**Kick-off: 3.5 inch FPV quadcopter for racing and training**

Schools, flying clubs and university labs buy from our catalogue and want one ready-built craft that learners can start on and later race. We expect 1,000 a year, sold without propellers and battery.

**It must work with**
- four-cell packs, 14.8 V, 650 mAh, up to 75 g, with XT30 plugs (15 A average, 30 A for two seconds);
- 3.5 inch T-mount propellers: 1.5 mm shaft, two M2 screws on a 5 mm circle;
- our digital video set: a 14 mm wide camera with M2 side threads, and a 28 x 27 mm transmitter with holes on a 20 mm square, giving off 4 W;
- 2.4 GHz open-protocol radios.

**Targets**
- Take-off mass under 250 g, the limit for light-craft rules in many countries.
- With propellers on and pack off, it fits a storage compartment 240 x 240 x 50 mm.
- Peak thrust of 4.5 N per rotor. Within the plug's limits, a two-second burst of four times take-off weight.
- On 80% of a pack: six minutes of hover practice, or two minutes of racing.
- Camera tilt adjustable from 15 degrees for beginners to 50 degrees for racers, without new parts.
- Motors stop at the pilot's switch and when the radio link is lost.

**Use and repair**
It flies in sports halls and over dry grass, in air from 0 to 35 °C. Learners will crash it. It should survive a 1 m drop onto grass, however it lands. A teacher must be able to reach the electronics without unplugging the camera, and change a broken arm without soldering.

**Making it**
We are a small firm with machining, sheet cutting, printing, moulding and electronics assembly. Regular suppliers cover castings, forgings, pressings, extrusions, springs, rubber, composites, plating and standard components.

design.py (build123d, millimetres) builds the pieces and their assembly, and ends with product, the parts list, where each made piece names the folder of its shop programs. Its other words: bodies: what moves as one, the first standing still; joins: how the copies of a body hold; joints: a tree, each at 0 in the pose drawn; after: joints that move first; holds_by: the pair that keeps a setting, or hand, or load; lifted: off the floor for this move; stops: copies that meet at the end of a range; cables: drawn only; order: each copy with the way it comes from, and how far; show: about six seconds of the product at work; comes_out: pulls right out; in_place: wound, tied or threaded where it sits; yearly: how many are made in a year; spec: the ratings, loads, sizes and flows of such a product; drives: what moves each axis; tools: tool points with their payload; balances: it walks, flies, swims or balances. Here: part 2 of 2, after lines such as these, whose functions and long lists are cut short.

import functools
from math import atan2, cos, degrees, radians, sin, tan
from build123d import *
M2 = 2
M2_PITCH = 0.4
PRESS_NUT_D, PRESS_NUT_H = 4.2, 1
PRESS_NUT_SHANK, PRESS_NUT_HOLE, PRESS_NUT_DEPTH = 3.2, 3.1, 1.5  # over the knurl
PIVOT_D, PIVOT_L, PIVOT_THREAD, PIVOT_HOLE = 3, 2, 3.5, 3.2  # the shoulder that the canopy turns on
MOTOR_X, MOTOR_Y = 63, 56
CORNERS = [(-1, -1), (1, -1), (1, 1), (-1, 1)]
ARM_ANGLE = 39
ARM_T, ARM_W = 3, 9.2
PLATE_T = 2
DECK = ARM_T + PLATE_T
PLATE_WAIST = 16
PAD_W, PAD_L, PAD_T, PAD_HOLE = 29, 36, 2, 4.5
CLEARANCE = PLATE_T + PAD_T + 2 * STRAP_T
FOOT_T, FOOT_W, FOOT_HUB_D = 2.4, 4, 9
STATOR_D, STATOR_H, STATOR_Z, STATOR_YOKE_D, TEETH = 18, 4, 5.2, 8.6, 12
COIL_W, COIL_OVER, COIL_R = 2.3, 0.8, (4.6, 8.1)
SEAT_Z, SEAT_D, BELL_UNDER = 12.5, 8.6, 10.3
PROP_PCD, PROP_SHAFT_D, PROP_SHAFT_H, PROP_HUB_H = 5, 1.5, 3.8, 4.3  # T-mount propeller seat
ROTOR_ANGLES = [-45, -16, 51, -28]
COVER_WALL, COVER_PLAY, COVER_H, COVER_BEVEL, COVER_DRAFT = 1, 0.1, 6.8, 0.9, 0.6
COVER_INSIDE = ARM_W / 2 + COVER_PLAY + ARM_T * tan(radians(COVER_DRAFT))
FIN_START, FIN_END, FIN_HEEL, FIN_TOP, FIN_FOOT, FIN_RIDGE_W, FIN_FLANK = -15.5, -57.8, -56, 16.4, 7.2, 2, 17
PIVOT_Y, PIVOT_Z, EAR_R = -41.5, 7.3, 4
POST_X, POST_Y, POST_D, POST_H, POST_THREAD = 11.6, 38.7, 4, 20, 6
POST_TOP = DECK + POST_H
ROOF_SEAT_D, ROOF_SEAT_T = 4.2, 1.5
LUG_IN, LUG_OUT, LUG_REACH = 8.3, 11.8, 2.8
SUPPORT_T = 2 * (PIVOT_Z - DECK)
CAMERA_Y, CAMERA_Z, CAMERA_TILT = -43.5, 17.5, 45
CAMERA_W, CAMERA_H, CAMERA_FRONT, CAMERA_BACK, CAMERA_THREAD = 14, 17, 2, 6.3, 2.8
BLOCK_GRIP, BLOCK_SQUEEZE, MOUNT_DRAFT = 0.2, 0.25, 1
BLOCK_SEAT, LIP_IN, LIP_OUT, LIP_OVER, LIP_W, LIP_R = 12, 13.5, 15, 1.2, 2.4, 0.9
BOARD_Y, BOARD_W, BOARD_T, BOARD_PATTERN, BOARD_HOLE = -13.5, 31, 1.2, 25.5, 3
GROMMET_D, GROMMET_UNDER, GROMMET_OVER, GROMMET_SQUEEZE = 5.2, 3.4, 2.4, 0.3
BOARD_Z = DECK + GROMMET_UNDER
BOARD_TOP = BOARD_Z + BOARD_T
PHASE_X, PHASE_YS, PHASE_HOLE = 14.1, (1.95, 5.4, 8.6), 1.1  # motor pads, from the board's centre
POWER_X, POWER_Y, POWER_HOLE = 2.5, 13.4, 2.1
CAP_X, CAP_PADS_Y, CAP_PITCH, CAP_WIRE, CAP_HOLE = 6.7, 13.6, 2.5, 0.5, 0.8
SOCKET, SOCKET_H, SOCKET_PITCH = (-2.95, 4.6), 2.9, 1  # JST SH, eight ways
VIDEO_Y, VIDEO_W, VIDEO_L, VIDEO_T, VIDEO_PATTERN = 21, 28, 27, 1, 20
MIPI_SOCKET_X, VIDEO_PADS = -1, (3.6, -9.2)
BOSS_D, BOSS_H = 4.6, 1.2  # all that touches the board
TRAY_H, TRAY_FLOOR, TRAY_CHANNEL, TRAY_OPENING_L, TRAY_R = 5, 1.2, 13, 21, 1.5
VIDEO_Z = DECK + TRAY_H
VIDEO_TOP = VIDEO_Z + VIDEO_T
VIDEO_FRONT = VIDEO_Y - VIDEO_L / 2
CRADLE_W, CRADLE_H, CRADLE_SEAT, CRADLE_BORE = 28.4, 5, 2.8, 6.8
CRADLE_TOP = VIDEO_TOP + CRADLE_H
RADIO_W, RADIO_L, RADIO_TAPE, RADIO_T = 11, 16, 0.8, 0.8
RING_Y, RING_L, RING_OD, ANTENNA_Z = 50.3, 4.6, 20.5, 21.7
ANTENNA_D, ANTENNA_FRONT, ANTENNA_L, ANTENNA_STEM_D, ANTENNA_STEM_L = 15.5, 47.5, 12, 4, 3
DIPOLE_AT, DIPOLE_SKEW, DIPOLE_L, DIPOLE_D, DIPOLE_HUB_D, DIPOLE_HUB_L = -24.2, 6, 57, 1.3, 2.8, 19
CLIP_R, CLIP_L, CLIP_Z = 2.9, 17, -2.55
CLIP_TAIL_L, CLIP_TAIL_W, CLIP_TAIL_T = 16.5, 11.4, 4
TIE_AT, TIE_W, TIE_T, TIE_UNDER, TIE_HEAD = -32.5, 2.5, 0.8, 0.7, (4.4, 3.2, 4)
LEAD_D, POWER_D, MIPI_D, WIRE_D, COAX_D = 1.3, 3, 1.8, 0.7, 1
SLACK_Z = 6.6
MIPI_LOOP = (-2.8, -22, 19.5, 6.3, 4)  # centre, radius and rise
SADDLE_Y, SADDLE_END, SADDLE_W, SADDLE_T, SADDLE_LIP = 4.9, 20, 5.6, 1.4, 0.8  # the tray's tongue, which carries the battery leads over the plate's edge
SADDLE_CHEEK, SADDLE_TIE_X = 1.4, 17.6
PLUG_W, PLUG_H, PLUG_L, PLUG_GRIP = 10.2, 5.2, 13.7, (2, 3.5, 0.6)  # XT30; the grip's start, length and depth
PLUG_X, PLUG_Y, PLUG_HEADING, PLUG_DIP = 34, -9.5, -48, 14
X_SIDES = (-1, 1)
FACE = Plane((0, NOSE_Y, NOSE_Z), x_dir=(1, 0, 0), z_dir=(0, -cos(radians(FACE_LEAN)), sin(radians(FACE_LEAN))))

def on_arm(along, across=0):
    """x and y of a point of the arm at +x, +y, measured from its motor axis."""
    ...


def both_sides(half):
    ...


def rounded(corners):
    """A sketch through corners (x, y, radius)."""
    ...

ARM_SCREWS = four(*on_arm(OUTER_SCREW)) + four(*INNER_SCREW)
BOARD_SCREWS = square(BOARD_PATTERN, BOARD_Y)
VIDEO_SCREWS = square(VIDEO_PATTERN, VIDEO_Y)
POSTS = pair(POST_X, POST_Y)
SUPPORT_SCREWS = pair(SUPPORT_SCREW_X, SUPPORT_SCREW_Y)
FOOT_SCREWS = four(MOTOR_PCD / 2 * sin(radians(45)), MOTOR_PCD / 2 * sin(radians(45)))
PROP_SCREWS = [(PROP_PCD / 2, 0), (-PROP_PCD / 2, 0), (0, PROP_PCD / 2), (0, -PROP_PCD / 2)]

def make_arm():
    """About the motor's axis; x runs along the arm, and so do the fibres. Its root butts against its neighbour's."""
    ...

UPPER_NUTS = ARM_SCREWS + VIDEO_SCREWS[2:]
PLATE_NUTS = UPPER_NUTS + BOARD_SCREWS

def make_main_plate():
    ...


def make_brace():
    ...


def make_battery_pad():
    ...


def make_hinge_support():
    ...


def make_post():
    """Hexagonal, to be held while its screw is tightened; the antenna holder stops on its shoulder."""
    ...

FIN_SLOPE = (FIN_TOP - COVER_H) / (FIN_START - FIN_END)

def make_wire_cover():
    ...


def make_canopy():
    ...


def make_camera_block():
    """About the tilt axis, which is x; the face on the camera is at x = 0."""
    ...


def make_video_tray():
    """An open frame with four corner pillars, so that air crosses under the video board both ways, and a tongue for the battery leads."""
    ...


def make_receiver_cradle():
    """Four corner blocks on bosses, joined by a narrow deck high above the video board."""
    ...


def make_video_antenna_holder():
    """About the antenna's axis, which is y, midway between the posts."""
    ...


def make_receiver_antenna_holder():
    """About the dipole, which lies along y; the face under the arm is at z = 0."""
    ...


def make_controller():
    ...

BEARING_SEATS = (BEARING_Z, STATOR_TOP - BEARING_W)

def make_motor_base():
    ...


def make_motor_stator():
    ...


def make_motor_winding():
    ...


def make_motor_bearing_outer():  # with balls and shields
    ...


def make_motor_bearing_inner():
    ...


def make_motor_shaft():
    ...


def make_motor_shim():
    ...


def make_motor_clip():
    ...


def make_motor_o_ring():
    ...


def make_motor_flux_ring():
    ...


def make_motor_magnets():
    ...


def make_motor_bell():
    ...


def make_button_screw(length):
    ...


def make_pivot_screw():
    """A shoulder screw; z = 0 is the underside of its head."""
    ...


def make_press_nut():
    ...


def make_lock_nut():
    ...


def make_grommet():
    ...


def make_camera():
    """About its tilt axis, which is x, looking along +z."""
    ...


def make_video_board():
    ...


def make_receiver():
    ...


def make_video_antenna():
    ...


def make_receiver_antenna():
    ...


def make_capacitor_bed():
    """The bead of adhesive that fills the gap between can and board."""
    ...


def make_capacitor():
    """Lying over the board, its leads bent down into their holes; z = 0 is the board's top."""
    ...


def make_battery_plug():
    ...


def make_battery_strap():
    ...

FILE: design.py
def make_cable_tie():
    """Round the cover and through the antenna holder; x is along the arm."""
    half, crest = COVER_INSIDE + COVER_WALL, COVER_H + (FIN_START - TIE_AT + TIE_W / 2) * FIN_SLOPE
    with BuildPart() as tie:
        with BuildSketch(Plane.YZ):
            bundle = rounded(both_sides([(half, -TIE_UNDER, 0), (half, COVER_H - COVER_BEVEL + 0.05, 0), (FIN_RIDGE_W / 2, crest, 0)]))
            offset(bundle, amount=TIE_T)
            add(bundle, mode=Mode.SUBTRACT)
        extrude(amount=TIE_W / 2, both=True)
        with Locations((0, half + TIE_HEAD[1] / 2 + 0.1, COVER_H)):
            Box(*TIE_HEAD)
            Box(TIE_W + 0.3, TIE_HEAD[1], 1.6, align=(Align.CENTER, Align.MIN, Align.CENTER), mode=Mode.SUBTRACT)  # the tail, cut flush in its slot
    return tie.part


def make_lead_tie():
    """Round the tray's tongue and both battery leads, which lie one on the other; y = 0 is their middle, z = 0 the plate's top."""
    r = POWER_D / 2
    rear, top = r + SADDLE_CHEEK, SADDLE_T + 2 * POWER_D
    with BuildPart() as tie:
        with BuildSketch(Plane.YZ):
            bundle = rounded([(rear - SADDLE_W, 0, 0), (rear, 0, 0), (rear, TRAY_H - BOSS_H, 0), (r, top, r), (-r, top, r), (rear - SADDLE_W, SADDLE_T, 0)])
            offset(bundle, amount=TIE_T)
            add(bundle, mode=Mode.SUBTRACT)
        extrude(amount=TIE_W / 2, both=True)
        with Locations((TIE_HEAD[0] / 2 - TIE_W / 2, rear + TIE_HEAD[1] / 2 + 0.1, TIE_HEAD[2] / 2 + 0.2)):
            Box(*TIE_HEAD)
    return tie.part


# ---------------------------------------------------------------- places

UP = Pos(0, 0, CLEARANCE)
DOWN = Rot(180, 0, 0)
TIPS = [UP * Pos(a * MOTOR_X, b * MOTOR_Y) * Rot(0, 0, degrees(atan2(b * sin(radians(ARM_ANGLE)), a * cos(radians(ARM_ANGLE))))) for a, b in CORNERS]
ARM_PLACES = [tip if a * b > 0 else tip * Pos(0, 0, ARM_T) * DOWN for tip, (a, b) in zip(TIPS, CORNERS)]
STATORS = [tip * Pos(0, 0, ARM_T) for tip in TIPS]
ROTORS = [UP * Pos(a * MOTOR_X, b * MOTOR_Y, ARM_T) * Rot(0, 0, angle) for (a, b), angle in zip(CORNERS, ROTOR_ANGLES)]
CAMERA = UP * Pos(0, CAMERA_Y, CAMERA_Z) * Rot(90 - CAMERA_TILT, 0, 0)
BOARD = UP * Pos(0, BOARD_Y, BOARD_Z)
DIPOLE = TIPS[3] * Pos(DIPOLE_AT, 0) * Rot(0, 0, DIPOLE_SKEW)
CAPACITOR = BOARD * Pos(CAP_X, CAP_PADS_Y, BOARD_T)
PLUG = Pos(PLUG_X, PLUG_Y, PLUG_L * sin(radians(PLUG_DIP))) * Rot(0, 0, PLUG_HEADING - 90) * Rot(-PLUG_DIP, 0, 0)


def at(places, z):
    return [UP * Pos(x, y, z) for x, y in places]


def sideways(x, y, z):
    return [UP * Pos(side * x, y, z) * Rot(0, side * 90, 0) for side in X_SIDES]


if __name__ == "__main__":
    arm, cover, post, block, grommet = make_arm(), make_wire_cover(), make_post(), make_camera_block(), make_grommet()
    base, stator, winding, outer, inner = make_motor_base(), make_motor_stator(), make_motor_winding(), make_motor_bearing_outer(), make_motor_bearing_inner()
    shaft, shim, clip, o_ring = make_motor_shaft(), make_motor_shim(), make_motor_clip(), make_motor_o_ring()
    flux_ring, magnets, bell = make_motor_flux_ring(), make_motor_magnets(), make_motor_bell()
    press_nut, lock_nut, pivot_screw = make_press_nut(), make_lock_nut(), make_pivot_screw()
    screw = {length: make_button_screw(length) for length in (5, 6, 7, 8, 9, 14, 20)}
    assembly = Compound(children=[
        UP * Pos(0, 0, ARM_T) * make_main_plate(),  # Main plate-1
        UP * Pos(0, 0, -PLATE_T) * make_brace(),  # Brace-1
        *[place * arm for place in ARM_PLACES],  # Arm
        *[place * press_nut for place in at(UPPER_NUTS, DECK)],  # Press nut
        *[place * DOWN * press_nut for place in at(BOARD_SCREWS, ARM_T)],  # Press nut
        *[place * DOWN * screw[8] for place in at(ARM_SCREWS[:6], -PLATE_T)],  # Arm screw
        *[place * DOWN * screw[20] for place in at(ARM_SCREWS[6:], -PLATE_T)],  # Long arm screw
        UP * Pos(0, 0, -PLATE_T - PAD_T) * make_battery_pad(),  # Battery pad-1
        UP * make_battery_strap(),  # Battery strap-1
        UP * Pos(0, 0, DECK) * make_hinge_support(),  # Hinge support-1
        *[place * post for place in at(POSTS, DECK)],  # Post
        *[place * DOWN * screw[6] for place in at(SUPPORT_SCREWS + POSTS, ARM_T)],  # Plate screw
        *[place * base for place in STATORS],  # Motor base
        *[place * stator for place in STATORS],  # Motor stator
        *[place * winding for place in STATORS],  # Motor winding
        *[place * Pos(0, 0, z) * outer for place in STATORS for z in BEARING_SEATS],  # Motor bearing outer ring
        *[place * Pos(0, 0, z) * inner for place in ROTORS for z in BEARING_SEATS],  # Motor bearing inner ring
        *[place * shaft for place in ROTORS],  # Motor shaft
        *[place * shim for place in ROTORS],  # Motor shim
        *[place * clip for place in ROTORS],  # Motor clip
        *[place * o_ring for place in ROTORS],  # Motor O-ring
        *[place * flux_ring for place in ROTORS],  # Motor flux ring
        *[place * magnets for place in ROTORS],  # Motor magnets
        *[place * bell for place in ROTORS],  # Motor bell
        *[place * Pos(*p, SEAT_Z + PROP_HUB_H) * screw[7] for place in ROTORS for p in PROP_SCREWS[:2]],  # Propeller screw
        *[tip * Pos(*p) * DOWN * screw[5] for tip in TIPS for p in FOOT_SCREWS],  # Motor screw
        *[tip * cover for tip in TIPS],  # Wire cover
        BOARD * make_controller(),  # Controller-1
        CAPACITOR * make_capacitor(),  # Capacitor-1
        CAPACITOR * make_capacitor_bed(),  # Capacitor bed-1
        *[place * grommet for place in at(BOARD_SCREWS, DECK)],  # Grommet
        *[place * screw[9] for place in at(BOARD_SCREWS, BOARD_TOP + GROMMET_OVER - GROMMET_SQUEEZE)],  # Controller screw
        UP * Pos(0, VIDEO_Y, DECK) * make_video_tray(),  # Video tray-1
        UP * Pos(0, VIDEO_Y, VIDEO_Z) * make_video_board(),  # Video board-1
        UP * Pos(0, VIDEO_Y, VIDEO_TOP) * make_receiver_cradle(),  # Receiver cradle-1
        UP * Pos(0, VIDEO_Y, CRADLE_TOP) * make_receiver(),  # Receiver-1
        *[place * DOWN * screw[14] for place in at(VIDEO_SCREWS[2:], ARM_T)],  # Video screw
        *[place * lock_nut for place in at(VIDEO_SCREWS, VIDEO_TOP + CRADLE_SEAT)],  # Lock nut
        UP * Pos(0, POST_Y, ANTENNA_Z) * make_video_antenna_holder(),  # Video antenna holder-1
        UP * Pos(0, ANTENNA_FRONT, ANTENNA_Z) * Rot(-90, 0, 0) * make_video_antenna(),  # Video antenna-1
        DIPOLE * make_receiver_antenna_holder(),  # Receiver antenna holder-1
        DIPOLE * Pos(0, 0, CLIP_Z) * Rot(90, 0, 0) * make_receiver_antenna(),  # Receiver antenna-1
        TIPS[3] * Pos(TIE_AT, 0) * make_cable_tie(),  # Cable tie-1
        UP * Pos(SADDLE_TIE_X, SADDLE_Y, DECK) * make_lead_tie(),  # Lead tie-1
        PLUG * make_battery_plug(),  # Battery plug-1
        UP * make_canopy(),  # Canopy-1
        *[place * pivot_screw for place in sideways(LUG_OUT + PIVOT_L, PIVOT_Y, PIVOT_Z)],  # Pivot screw
        *[place * screw[6] for place in at(POSTS, POST_TOP + ROOF_SEAT_T)],  # Roof screw
        CAMERA * make_camera(),  # Camera-1
        *[UP * Pos(side * CAMERA_W / 2, CAMERA_Y, CAMERA_Z) * Rot(0, 90 - 90 * side, 0) * block for side in X_SIDES],  # Camera block
        *[place * screw[7] for place in sideways(BLOCK_SEAT - BLOCK_SQUEEZE, CAMERA_Y, CAMERA_Z)],  # Camera screw
    ])

# ---------------------------------------------------------------- product

MOTOR = "brushless outrunner motor 1804, 3450 KV, 16.8 V 18 A, shaft 1.5"
ROTOR_NAMES = ["front right rotor", "front left rotor", "rear left rotor", "rear right rotor"]
SPIN = [1, -1, 1, -1]
VOLTS, RATED_AMPS, PEAK_AMPS, NM_PER_AMP, RPM, THRUST_N = 14.8, 8, 18, 0.0028, 40000, 4.5
GATE_VOLTS = 10
ROOF_SCREWS, ROOF_SCREW_L = ["right roof screw", "left roof screw"], 6
CAMERA_STEEPEST = 2 * degrees(atan2(CAMERA_Z - DECK - SUPPORT_T, CAMERA_BACK))  # level and here, its back meets the hinge support
UNSCREWED = 360 * ROOF_SCREW_L / M2_PITCH


def lifted(x, y, z):
    return [x, y, z + CLEARANCE]


def copies(name, *numbers):
    return [f"{name}-{n}" for n in numbers]


def tapped(start, end):
    return {"male": False, "d": M2, "pitch": M2_PITCH, "from": list(start), "to": list(end)}


def button(length, finish="blackened steel"):
    return {"bought": f"button head socket screw M2 x {length}, ISO 7380 form, with locking patch", "material": "steel", "finish": finish, "grams": round(0.06 + 0.02 * length, 2),
            "threads": [{"male": True, "d": M2, "pitch": M2_PITCH, "from": [0, 0, 0], "to": [0, 0, -length]}]}


def motor_part(material, finish, grams, **more):
    return {"bought": MOTOR, "material": material, "finish": finish, "grams": grams, **more}


def stator_copies(n):
    return [f"Motor {part}-{n}" for part in ("base", "stator", "winding")] + copies("Motor bearing outer ring", 2 * n - 1, 2 * n)


def rotor_copies(n):
    return [f"Motor {part}-{n}" for part in ("bell", "flux ring", "magnets", "shaft", "shim", "clip", "O-ring")] + copies("Motor bearing inner ring", 2 * n - 1, 2 * n)


def arm_screws(n):
    return copies("Arm screw", n) + (copies("Arm screw", n + 4) if n < 3 else copies("Long arm screw", n - 2))


def cable(d, finish, *points):
    """Points are (x, y, z, direction) on the frame, or with the name of another body first."""
    points = [p if isinstance(p[0], str) else ("frame", *p) for p in points]
    return {"d": d, "finish": finish, "through": [[body, lifted(x, y, z), list(Vector(way).normalized())] for body, x, y, z, way in points]}


def along_arm(along, across, z, aside=0, rise=0):
    """A point of a lead that runs inward on the arm at +x, +y."""
    (x, y), (u, v) = on_arm(along, across), on_arm(along - 1, across + aside)
    return x, y, z, (u - x, v - y, rise)


def in_corner(a, b, points):
    return [(a * x, b * y, z, (a * way[0], b * way[1], way[2])) for x, y, z, way in points]


def motor_lead(a, b, k):
    """One of three leads from the winding, under the cover, to its pad: below the board in front, on top at the rear.
    The front ones have a bow of slack in the fin's hollow, so that the board can be tipped up to solder them before the covers go on."""
    r, abreast = LEAD_D / 2, (k - 1) * (LEAD_D + 0.05)
    lying = ARM_T + r + 0.05
    run = [along_arm(-6.3, abreast, ARM_T + STATOR_Z - COIL_OVER - r, rise=-0.6), along_arm(-14, abreast, lying), along_arm(-42 if b > 0 else -35, abreast, lying)]
    if b < 0:
        run += [along_arm(-45, abreast, SLACK_Z), along_arm(-54.5, abreast + 0.3 * k * k, DECK + (1.7, 1.8, 0.8)[k], 0.2 * k), (PHASE_X, PHASE_YS[k] - BOARD_Y, BOARD_Z - r, (-1, -0.7, 0.4))]
    else:
        out = PLATE_WAIST + 0.4 + (2 - k) * (LEAD_D + 0.05)
        run += [along_arm(-51, abreast - 2.1, lying + 1.3, -0.5, 0.25)]
        if a > 0:  # over the battery leads
            run += [along_arm(-56 - 0.4 * k, abreast - 6.2, DECK + 1.7, -1, 0.6), (out, SADDLE_Y, DECK + SADDLE_T + 2 * POWER_D + TIE_T + LEAD_D, (-0.05, -1, 0))]
        else:
            run += [along_arm(-57, abreast - 5.2, DECK + 1.1, -0.55, 0.05), (out, BOARD_Y + BOARD_PATTERN / 2, BOARD_TOP + 0.3, (-0.1, -1, 0.3))]
        run += [(PHASE_X + 0.6, BOARD_Y + PHASE_YS[k], BOARD_TOP + r, (-0.6, -1, -0.3 * (a > 0)))]
    return cable(LEAD_D, "black rubber", *in_corner(a, b, run))


def spot(place, *point):
    x, y, z = (place * Pos(*point)).position
    return x, y, z - CLEARANCE


def power_lead(side, finish):
    """From its pad on top of the controller, behind the grommet and over the tray's tongue to the plug; minus lies on plus."""
    r, upper = POWER_D / 2, side < 0
    if upper:
        leave, bow, fall = (0.6, 0.8, 0.35), (6.5, SADDLE_Y, BOARD_TOP + 3.5, (1, 0.1, -0.05)), (SADDLE_END + 7, SADDLE_Y - 4.6, DECK + 2.3, (1, -1.3, -1.2))
    else:
        leave, bow, fall = (1, 1, 0.2), (9.6, SADDLE_Y - 1.1, BOARD_TOP + 0.2, (1, 0.25, -0.5)), (SADDLE_END + 7.6, SADDLE_Y - 2.9, DECK - 0.4, (1, -0.8, -0.8))
    into = Vector(spot(PLUG, 0, 1, 0)) - Vector(spot(PLUG, 0, 0, 0))
    return cable(POWER_D, finish, (side * POWER_X, BOARD_Y + POWER_Y, BOARD_TOP + r, leave), bow,
                 (SADDLE_TIE_X, SADDLE_Y, DECK + SADDLE_T + r + upper * POWER_D, (1, -0.08, 0.03)), fall, (*spot(PLUG, -side * POWER_X, 0, PLUG_H / 2), tuple(into)))


def harness(first, *way):
    """Four wires side by side, each from a contact of its own in the controller's socket."""
    leads = []
    for k, colour in enumerate(("red", "black", "yellow", "white")[::-1 if first else 1]):
        contact = (SOCKET[0] + (first + k - 3.5) * SOCKET_PITCH, BOARD_Y + SOCKET[1], BOARD_TOP + SOCKET_H, (0, 0.2, 1))
        leads.append(cable(WIRE_D, f"{colour} rubber", contact, *[(x + (k - 1.5) * SOCKET_PITCH, y, z, heading) for x, y, z, heading in way]))
    return leads


def camera_cable():
    """With one turn of slack under the roof, which pays out as the canopy opens."""
    x, y, z, r, rise = MIPI_LOOP
    loop = [(x + r * cos(radians(90 * k)), y + r * sin(radians(90 * k)), z + rise * k / 4, (-sin(radians(90 * k)), cos(radians(90 * k)), 0.1 * (k < 4))) for k in range(5)]
    return cable(MIPI_D, "black rubber", ("camera", *spot(CAMERA, 0, 3.5, -CAMERA_BACK - 1.2), (0, 1, 0.3)), *loop,
                 (-0.5, -7, 23, (-0.3, 1, -0.35)), (-1.7, 2, 16.4, (-0.1, 1, -0.9)), (MIPI_SOCKET_X - 1.5, VIDEO_FRONT + 0.5, VIDEO_TOP + 1.2, (0, 1, -0.3)))


RADIO_TOP = CRADLE_TOP + RADIO_TAPE + RADIO_T
SMOKED = "#4a4d52 clear plastic"
RED, SOFT_RED = "#e8232a plastic", "#e8232a rubber"
CARBON = "#2b2c2f plastic"
TIE = {"bought": "cable tie 2.5 x 100, nylon, 80 N", "material": "pa66", "finish": "black plastic", "grams": 0.15, "flexible": True}
ARM_NUMBERS = (1, 2, 3, 4)
ABOVE, BELOW = [0, 0, 1], [0, 0, -1]

product = {
    "name": "3.5 inch FPV racing and training quadcopter",
    "yearly": 1000,
    "balances": True,
    "pieces": {
        "Main plate": {"folder": "main_plate", "material": "FR4", "finish": CARBON},
        "Brace": {"folder": "brace", "material": "FR4", "finish": CARBON},
        "Arm": {"folder": "arm", "material": "FR4", "finish": CARBON},
        "Battery pad": {"folder": "battery_pad", "material": "rubber", "finish": "black rubber"},
        "Hinge support": {"folder": "hinge_support", "material": "aluminium 6061-T6", "finish": "black anodised",
                          "threads": [tapped((x, y, 0), (x, y, SUPPORT_T)) for x, y in SUPPORT_SCREWS]
                          + [tapped((side * LUG_OUT, PIVOT_Y, SUPPORT_T / 2), (side * LUG_IN, PIVOT_Y, SUPPORT_T / 2)) for side in X_SIDES]},
        "Post": {"folder": "post", "material": "aluminium 7075-T6", "finish": "black anodised",
                 "threads": [tapped((0, 0, 0), (0, 0, POST_THREAD)), tapped((0, 0, POST_H), (0, 0, POST_H - POST_THREAD))]},
        "Canopy": {"folder": "canopy", "material": "PC", "finish": SMOKED},
        "Wire cover": {"folder": "wire_cover", "material": "PC", "finish": SMOKED},
        "Camera block": {"folder": "camera_block", "material": "TPU", "finish": SOFT_RED},
        "Video tray": {"folder": "video_tray", "material": "PA12", "finish": RED},
        "Receiver cradle": {"folder": "receiver_cradle", "material": "PA12", "finish": RED},
        "Video antenna holder": {"folder": "video_antenna_holder", "material": "TPU", "finish": SOFT_RED},
        "Receiver antenna holder": {"folder": "receiver_antenna_holder", "material": "TPU", "finish": SOFT_RED},
        "Controller": {"folder": "controller", "material": "FR4", "finish": "red plastic"},
        "Motor base": motor_part("aluminium 7075", "black anodised", 0.95, threads=[tapped((x, y, 0), (x, y, FOOT_T)) for x, y in FOOT_SCREWS]),
        "Motor stator": motor_part("silicon steel", "#26352c paint", 3.5),
        "Motor winding": motor_part("copper", "copper", 2.6),
        "Motor bearing outer ring": motor_part("bearing steel", "steel", 0.13),
        "Motor bearing inner ring": motor_part("bearing steel", "steel", 0.05),
        "Motor shaft": motor_part("hardened steel", "steel", 0.36),
        "Motor shim": motor_part("brass", "brass", 0.01),
        "Motor clip": motor_part("spring steel", "blackened steel", 0.03),
        "Motor O-ring": motor_part("rubber", "black rubber", 0.01),
        "Motor flux ring": motor_part("mild steel", "#36373a paint", 2.2),
        "Motor magnets": motor_part("neodymium", "nickel", 1.9),
        "Motor bell": motor_part("aluminium 7075", "#e0343a paint", 0.7, threads=[tapped((x, y, SEAT_Z), (x, y, BELL_UNDER)) for x, y in PROP_SCREWS]),
        "Camera": {"bought": "digital FPV nano camera 14 mm, M2 brass inserts, MIPI, 3.3 V 0.4 W", "material": "ABS and glass", "finish": "black plastic", "grams": 4.5,
                   "threads": [tapped((side * CAMERA_W / 2, 0, 0), (side * (CAMERA_W / 2 - CAMERA_THREAD), 0, 0)) for side in X_SIDES]},
        "Video board": {"bought": "digital video transmitter module 5.8 GHz 200 mW, 20 x 20, 10 V 4 W, with low power until armed and thermal cut-back", "material": "FR4", "finish": "#3a3630 plastic", "grams": 5.5},
        "Receiver": {"bought": "radio receiver module 2.4 GHz, 5 V 0.5 W, on foam tape", "material": "FR4", "finish": "black plastic", "grams": 0.8},
        "Video antenna": {"bought": "circular polarised antenna 5.8 GHz, U.FL", "material": "ABS", "finish": "black plastic", "grams": 2.2},
        "Receiver antenna": {"bought": "T dipole antenna 2.4 GHz, U.FL", "material": "copper in sleeve", "finish": "black plastic", "grams": 0.8},
        "Capacitor": {"bought": "polymer electrolytic capacitor 220 uF 35 V, 25 milliohm, 6.3 x 11", "material": "aluminium", "finish": "#4a2c2c plastic", "grams": 0.6},
        "Capacitor bed": {"bought": "staking adhesive, neutral-cure RTV, 60 Shore A", "material": "silicone", "finish": "black rubber", "grams": 0.1},
        "Battery plug": {"bought": "XT30 battery plug, male, 30 A", "material": "PA6 and brass", "finish": "#3c3d40 plastic", "grams": 1.2},
        "Battery strap": {"bought": "hook-and-loop battery strap 12 x 180", "material": "fabric", "finish": "black fabric", "grams": 1.5},
        "Cable tie": TIE,
        "Lead tie": TIE,
        "Grommet": {"bought": "soft-mount grommet M2 x 7 for a 3 mm board hole", "material": "silicone", "finish": "#f58a1f plastic", "grams": 0.12},
        "Press nut": {"bought": "knurled press nut M2 for laminate", "material": "steel", "finish": "blackened steel", "grams": 0.14,
                      "threads": [tapped((0, 0, PRESS_NUT_H), (0, 0, -PRESS_NUT_DEPTH))]},
        "Lock nut": {"bought": "ISO10511 M2"},
        "Arm screw": button(8),
        "Long arm screw": button(20),
        "Plate screw": button(6),
        "Motor screw": button(5),
        "Propeller screw": button(7, "stainless steel"),
        "Controller screw": button(9, "stainless steel"),
        "Video screw": button(14),
        "Pivot screw": {"bought": "shoulder screw 3 x 2, M2, with locking patch", "material": "steel", "finish": "blackened steel", "grams": 0.35,
                        "threads": [{"male": True, "d": M2, "pitch": M2_PITCH, "from": [0, 0, -PIVOT_L], "to": [0, 0, -PIVOT_L - PIVOT_THREAD]}]},
        "Roof screw": button(ROOF_SCREW_L, "stainless steel"),
        "Camera screw": button(7, "stainless steel"),
    },
    "bodies": {
        "frame": ["Main plate-1"],
        **{name: rotor_copies(n) + copies("Propeller screw", 2 * n - 1, 2 * n) for n, name in enumerate(ROTOR_NAMES, 1)},
        "canopy": ["Canopy-1", *copies("Camera block", 1, 2)],
        "camera": ["Camera-1", *copies("Camera screw", 1, 2)],
        **{name: copies("Roof screw", n) for n, name in enumerate(ROOF_SCREWS, 1)},
    },
    "joins": [
        *[[f"Press nut-{n}", "Main plate-1", "press"] for n in range(1, len(PLATE_NUTS) + 1)],
        *[[f"Wire cover-{n}", f"Arm-{n}", "snap"] for n in ARM_NUMBERS],
        *[["Video antenna holder-1", f"Post-{n}", "press"] for n in (1, 2)],
        ["Video antenna-1", "Video antenna holder-1", "press"],
        *[[f"Camera block-{n}", "Canopy-1", "press"] for n in (1, 2)],
        ["Receiver antenna-1", "Receiver antenna holder-1", "snap"],
        ["Cable tie-1", "Wire cover-4", "tie"],
        ["Cable tie-1", "Receiver antenna holder-1", "tie"],
        ["Lead tie-1", "Video tray-1", "tie"],
        ["Battery pad-1", "Brace-1", "glue"],  # its own adhesive backing
        ["Battery strap-1", "Brace-1", "tie"],  # closed by hook and loop
        ["Receiver-1", "Receiver cradle-1", "glue"],  # foam tape
        ["Capacitor-1", "Controller-1", "solder"],
        ["Capacitor bed-1", "Controller-1", "glue"],
        ["Capacitor bed-1", "Capacitor-1", "glue"],
        *[[f"Camera screw-{n}", "Camera-1", "glue"] for n in (1, 2)],  # they turn with the camera, held by their locking patch
    ],
    "joints": [
        *[{"name": name, "type": "hinge", "on": "frame", "moves": name, "at": list(place.position), "axis": ABOVE} for name, place in zip(ROTOR_NAMES, ROTORS)],
        *[{"name": name, "type": "screw", "on": "frame", "moves": name, "at": lifted(x, y, POST_TOP), "axis": ABOVE, "pitch": M2_PITCH, "range": [0, UNSCREWED], "comes_out": True}
          for name, (x, y) in zip(ROOF_SCREWS, POSTS)],
        {"name": "canopy hinge", "type": "hinge", "on": "frame", "moves": "canopy", "at": lifted(0, PIVOT_Y, PIVOT_Z), "axis": [1, 0, 0], "range": [0, 90], "lifted": True,
         "after": {name: UNSCREWED for name in ROOF_SCREWS}},
        {"name": "camera tilt", "type": "hinge", "on": "canopy", "moves": "camera", "at": lifted(0, CAMERA_Y, CAMERA_Z), "axis": [-1, 0, 0], "range": [-CAMERA_TILT, CAMERA_STEEPEST - CAMERA_TILT],
         "holds_by": ["Camera block-1", "Camera-1"]},
    ],
    "stops": [{"joint": "canopy hinge", "at": 0, "between": ["Canopy-1", "Post-1"]}, {"joint": "canopy hinge", "at": 90, "between": ["Canopy-1", "Main plate-1"]},
              *[{"joint": "camera tilt", "at": tilt - CAMERA_TILT, "between": ["Camera-1", "Hinge support-1"]} for tilt in (0, CAMERA_STEEPEST)]],
    "drives": [{"joint": name, "by": [f"Motor stator-{n}", f"Motor magnets-{n}"], "rated": RATED_AMPS * NM_PER_AMP, "peak": PEAK_AMPS * NM_PER_AMP, "speed": RPM * 6, "brake": False} for n, name in enumerate(ROTOR_NAMES, 1)],
    "tools": [{"on": "Brace-1", "at": [0, 0, 0], "payload_kg": 0.075}],  # its own battery, in the strap
    # Battery rail: 14.8 V (16.8 V full) from a 4S pack through the XT30 plug and two 16 AWG leads, smoothed by the capacitor and clamped by an 18 V suppressor diode.
    # Hovering takes about 4.7 A and racing 14 A on average. Shunts of 0.25 milliohm together, in the return, tell the processor the current: it is set to take the throttle back
    # above 15 A on average and 30 A for two seconds, the plug's ratings, so the motors' 8 A and 18 A are for climbs and turns. As on all such craft there is no fuse.
    # 10 V rail: a step-down converter, 1 A, fed by the battery only, for the video board with its camera (0.45 A) and the four gate drivers (0.02 A).
    # 5 V rail: a second converter, 0.5 A, or USB, each through its own diode, for the receiver (0.1 A) and the 3.3 V regulator; USB feeds nothing else, and a suppressor array clamps its data lines.
    # 3.3 V rail: the controller's linear regulator, 0.5 A, for its five processors, the inertial sensor and the shunt's amplifier (0.1 A).
    # Motors: each has a three-phase bridge on the controller (30 V 35 A transistors) and three 24 AWG leads; back-EMF tells the rotor's angle, so it has no encoder, and no brake.
    # Sensors: gyroscope, accelerometer, battery voltage and current on the controller; the camera has its power and its MIPI cable from the video board.
    # Radio: video board and receiver each have four contacts of the controller's eight-way socket (supply, ground and a serial port), and a coaxial lead to their antenna.
    # Stop: the pilot's arming switch or the loss of the link turns all bridges off; the plug is the main switch.
    "cables": [
        *[motor_lead(a, b, k) for a, b in CORNERS for k in range(3)],
        power_lead(1, "red rubber"),
        power_lead(-1, "black rubber"),
        *harness(4, (2.2, -3, 17, (0.5, 1, 0.2)), (VIDEO_PADS[0], 7, 16.6, (0, 1, -0.35)), (VIDEO_PADS[0], VIDEO_Y + VIDEO_PADS[1], VIDEO_TOP, (0, 0, -1))),
        *harness(0, (-5.6, -2, 18.6, (0, 1, 0.3)), (-3.5, 7, 20, (0.5, 1, 0)), (0, VIDEO_Y - RADIO_L / 2 + 1, RADIO_TOP + WIRE_D / 2, (0.4, 1, -0.35))),
        camera_cable(),
        cable(COAX_D, "#c9a089 rubber", (0, VIDEO_Y + VIDEO_L / 2 - 2.5, VIDEO_TOP + 1.7, (0.6, 1, 0.1)), (4.6, 36.8, 16, (0.3, 0.4, 1)), (2.4, 39.5, 20.8, (-0.9, 0.7, 0.45)),
              (0, ANTENNA_FRONT - ANTENNA_STEM_L, ANTENNA_Z, (0, 1, 0))),
        cable(COAX_D, "black rubber", *in_corner(-1, 1, [
            along_arm(DIPOLE_AT - DIPOLE_HUB_D / 2, 0.15, CLIP_Z - 0.3, 0.1), along_arm(DIPOLE_AT - CLIP_TAIL_L, 1.75, CLIP_Z - 0.3, 0.1),
            along_arm(-49, 7, 0, 0.6, 1.2), along_arm(-56, 6, 9, -0.9, 0.9), (15.8, 16.5, 14, (-0.15, -1, 0.55)), (11.5, 11, 18.9, (-1, 0, 0.2)),
            (3.5, VIDEO_Y + 2 - RADIO_L / 2, RADIO_TOP + 1.6, (-1, 0.6, 0))])),
    ],
    "order": [
        {"put": ["Main plate-1"]},
        {"put": copies("Press nut", *range(1, len(UPPER_NUTS) + 1)), "from": ABOVE, "travel": 10},
        {"put": copies("Press nut", *range(len(UPPER_NUTS) + 1, len(PLATE_NUTS) + 1)), "from": BELOW, "travel": 10},
        # One hand holds each piece while the other drives its screws
        {"put": ["Hinge support-1"], "from": ABOVE, "travel": 10},
        {"put": copies("Plate screw", 1, 2), "from": BELOW, "travel": 12},
        *[step for n in (1, 2) for step in ({"put": copies("Post", n), "from": ABOVE, "travel": 10}, {"put": copies("Plate screw", n + 2), "from": BELOW, "travel": 12})],
        # The first arm and the brace are screwed on loosely; the other arms slide in between the plates, one at a time, and then all are tightened
        {"put": ["Arm-1"], "from": BELOW, "travel": 10},
        {"put": ["Brace-1"], "from": BELOW, "travel": 10},
        {"put": arm_screws(1), "from": BELOW, "travel": 25},
        *[step for n, (a, _) in zip(ARM_NUMBERS[1:], CORNERS[1:]) for step in ({"put": copies("Arm", n), "from": [a, 0, 0], "travel": 30}, {"put": arm_screws(n), "from": BELOW, "travel": 25})],
        {"put": copies("Video screw", 1, 2), "from": BELOW, "travel": 20},  # tightened in their press nuts, they stand as studs
        *[step for n in ARM_NUMBERS for step in ({"put": stator_copies(n) + rotor_copies(n), "from": ABOVE, "travel": 20},
                                                 {"put": copies("Motor screw", *range(4 * n - 3, 4 * n + 1)), "from": BELOW, "travel": 10})],
        {"put": ["Video tray-1"], "from": ABOVE, "travel": 25},
        {"put": ["Video board-1"], "from": ABOVE, "travel": 25},
        {"put": ["Receiver cradle-1"], "from": ABOVE, "travel": 25},
        {"put": copies("Lock nut", 1, 2, 3, 4), "from": ABOVE, "travel": 15},  # run down until snug, and held by their inserts
        {"put": ["Receiver-1"], "from": ABOVE, "travel": 15},
        {"group": "controller", "steps": [
            {"put": ["Controller-1"]},
            {"put": copies("Grommet", 1, 2, 3, 4), "from": ABOVE, "travel": 10},
            {"put": ["Capacitor bed-1"], "in_place": "poured"},
            {"put": ["Capacitor-1"], "from": ABOVE, "travel": 10}]},
        # The battery leads, with their plug, are soldered to the controller on the bench and come down with it; the front motor leads are soldered before it is seated
        {"put": ["@controller"], "from": ABOVE, "travel": 25},
        {"put": ["Battery plug-1"], "from": ABOVE, "travel": 25},
        {"put": copies("Controller screw", 1, 2, 3, 4), "from": ABOVE, "travel": 20},
        {"put": ["Lead tie-1"], "in_place": "tied"},
        {"put": copies("Wire cover", 3, 4), "from": ABOVE, "travel": 20},  # once all soldering is done
        {"put": ["Video antenna holder-1"], "from": ABOVE, "travel": 25},
        {"put": ["Video antenna-1"], "from": [0, 1, 0], "travel": 20},
        {"group": "dipole", "steps": [{"put": ["Receiver antenna holder-1"]}, {"put": ["Receiver antenna-1"], "from": BELOW, "travel": 8}]},
        {"put": ["@dipole"], "from": BELOW, "travel": 10},
        {"put": ["Cable tie-1"], "in_place": "tied"},

        {"group": "pod", "steps": [
            {"put": ["Canopy-1"]},
            {"put": ["Camera block-1"], "from": [-1, 0, 0], "travel": 12},
            {"put": ["Camera block-2"], "from": [1, 0, 0], "travel": 12},
            {"put": ["Camera-1"], "from": list(-FACE.z_dir), "travel": 30},
            {"put": ["Camera screw-1"], "from": [-1, 0, 0], "travel": 12},
            {"put": ["Camera screw-2"], "from": [1, 0, 0], "travel": 12}]},
        {"put": ["@pod"], "from": ABOVE, "travel": 35},
        {"put": ["Pivot screw-1"], "from": [-1, 0, 0], "travel": 10},
        {"put": ["Pivot screw-2"], "from": [1, 0, 0], "travel": 10},
        {"put": copies("Wire cover", 1, 2), "from": ABOVE, "travel": 20},  # their fins stand in line with the pivot screws, so they follow them
        {"put": copies("Roof screw", 1, 2), "from": ABOVE, "travel": 12},
        {"put": ["Battery pad-1"], "from": BELOW, "travel": 10},
        {"put": ["Battery strap-1"], "in_place": "wound"},
        {"put": copies("Propeller screw", *range(1, 9)), "from": ABOVE, "travel": 10},
    ],
    "show": [
        {"move": {name: UNSCREWED for name in ROOF_SCREWS}, "seconds": 0.4},
        {"move": {"canopy hinge": 50}, "seconds": 0.8},
        {"move": {"canopy hinge": 0}, "seconds": 0.8},
        {"move": {name: 0 for name in ROOF_SCREWS}, "seconds": 0.4},
        {"move": {"camera tilt": -35}, "seconds": 0.6},
        {"move": {"camera tilt": 0}, "seconds": 0.6},
        {"move": {name: 720 * way for name, way in zip(ROTOR_NAMES, SPIN)}, "seconds": 1.2, "steady": True},
        {"move": {name: 3600 * way for name, way in zip(ROTOR_NAMES, SPIN)}, "seconds": 2, "steady": True},
    ],
    "spec": {
        "grams": 158,
        "volts": VOLTS,
        "loads": [{"on": f"Motor bell-{n}", "newtons": THRUST_N, "way": ABOVE, "at": list((place * Pos(0, 0, SEAT_Z)).position)} for n, place in enumerate(ROTORS, 1)],
    },
}
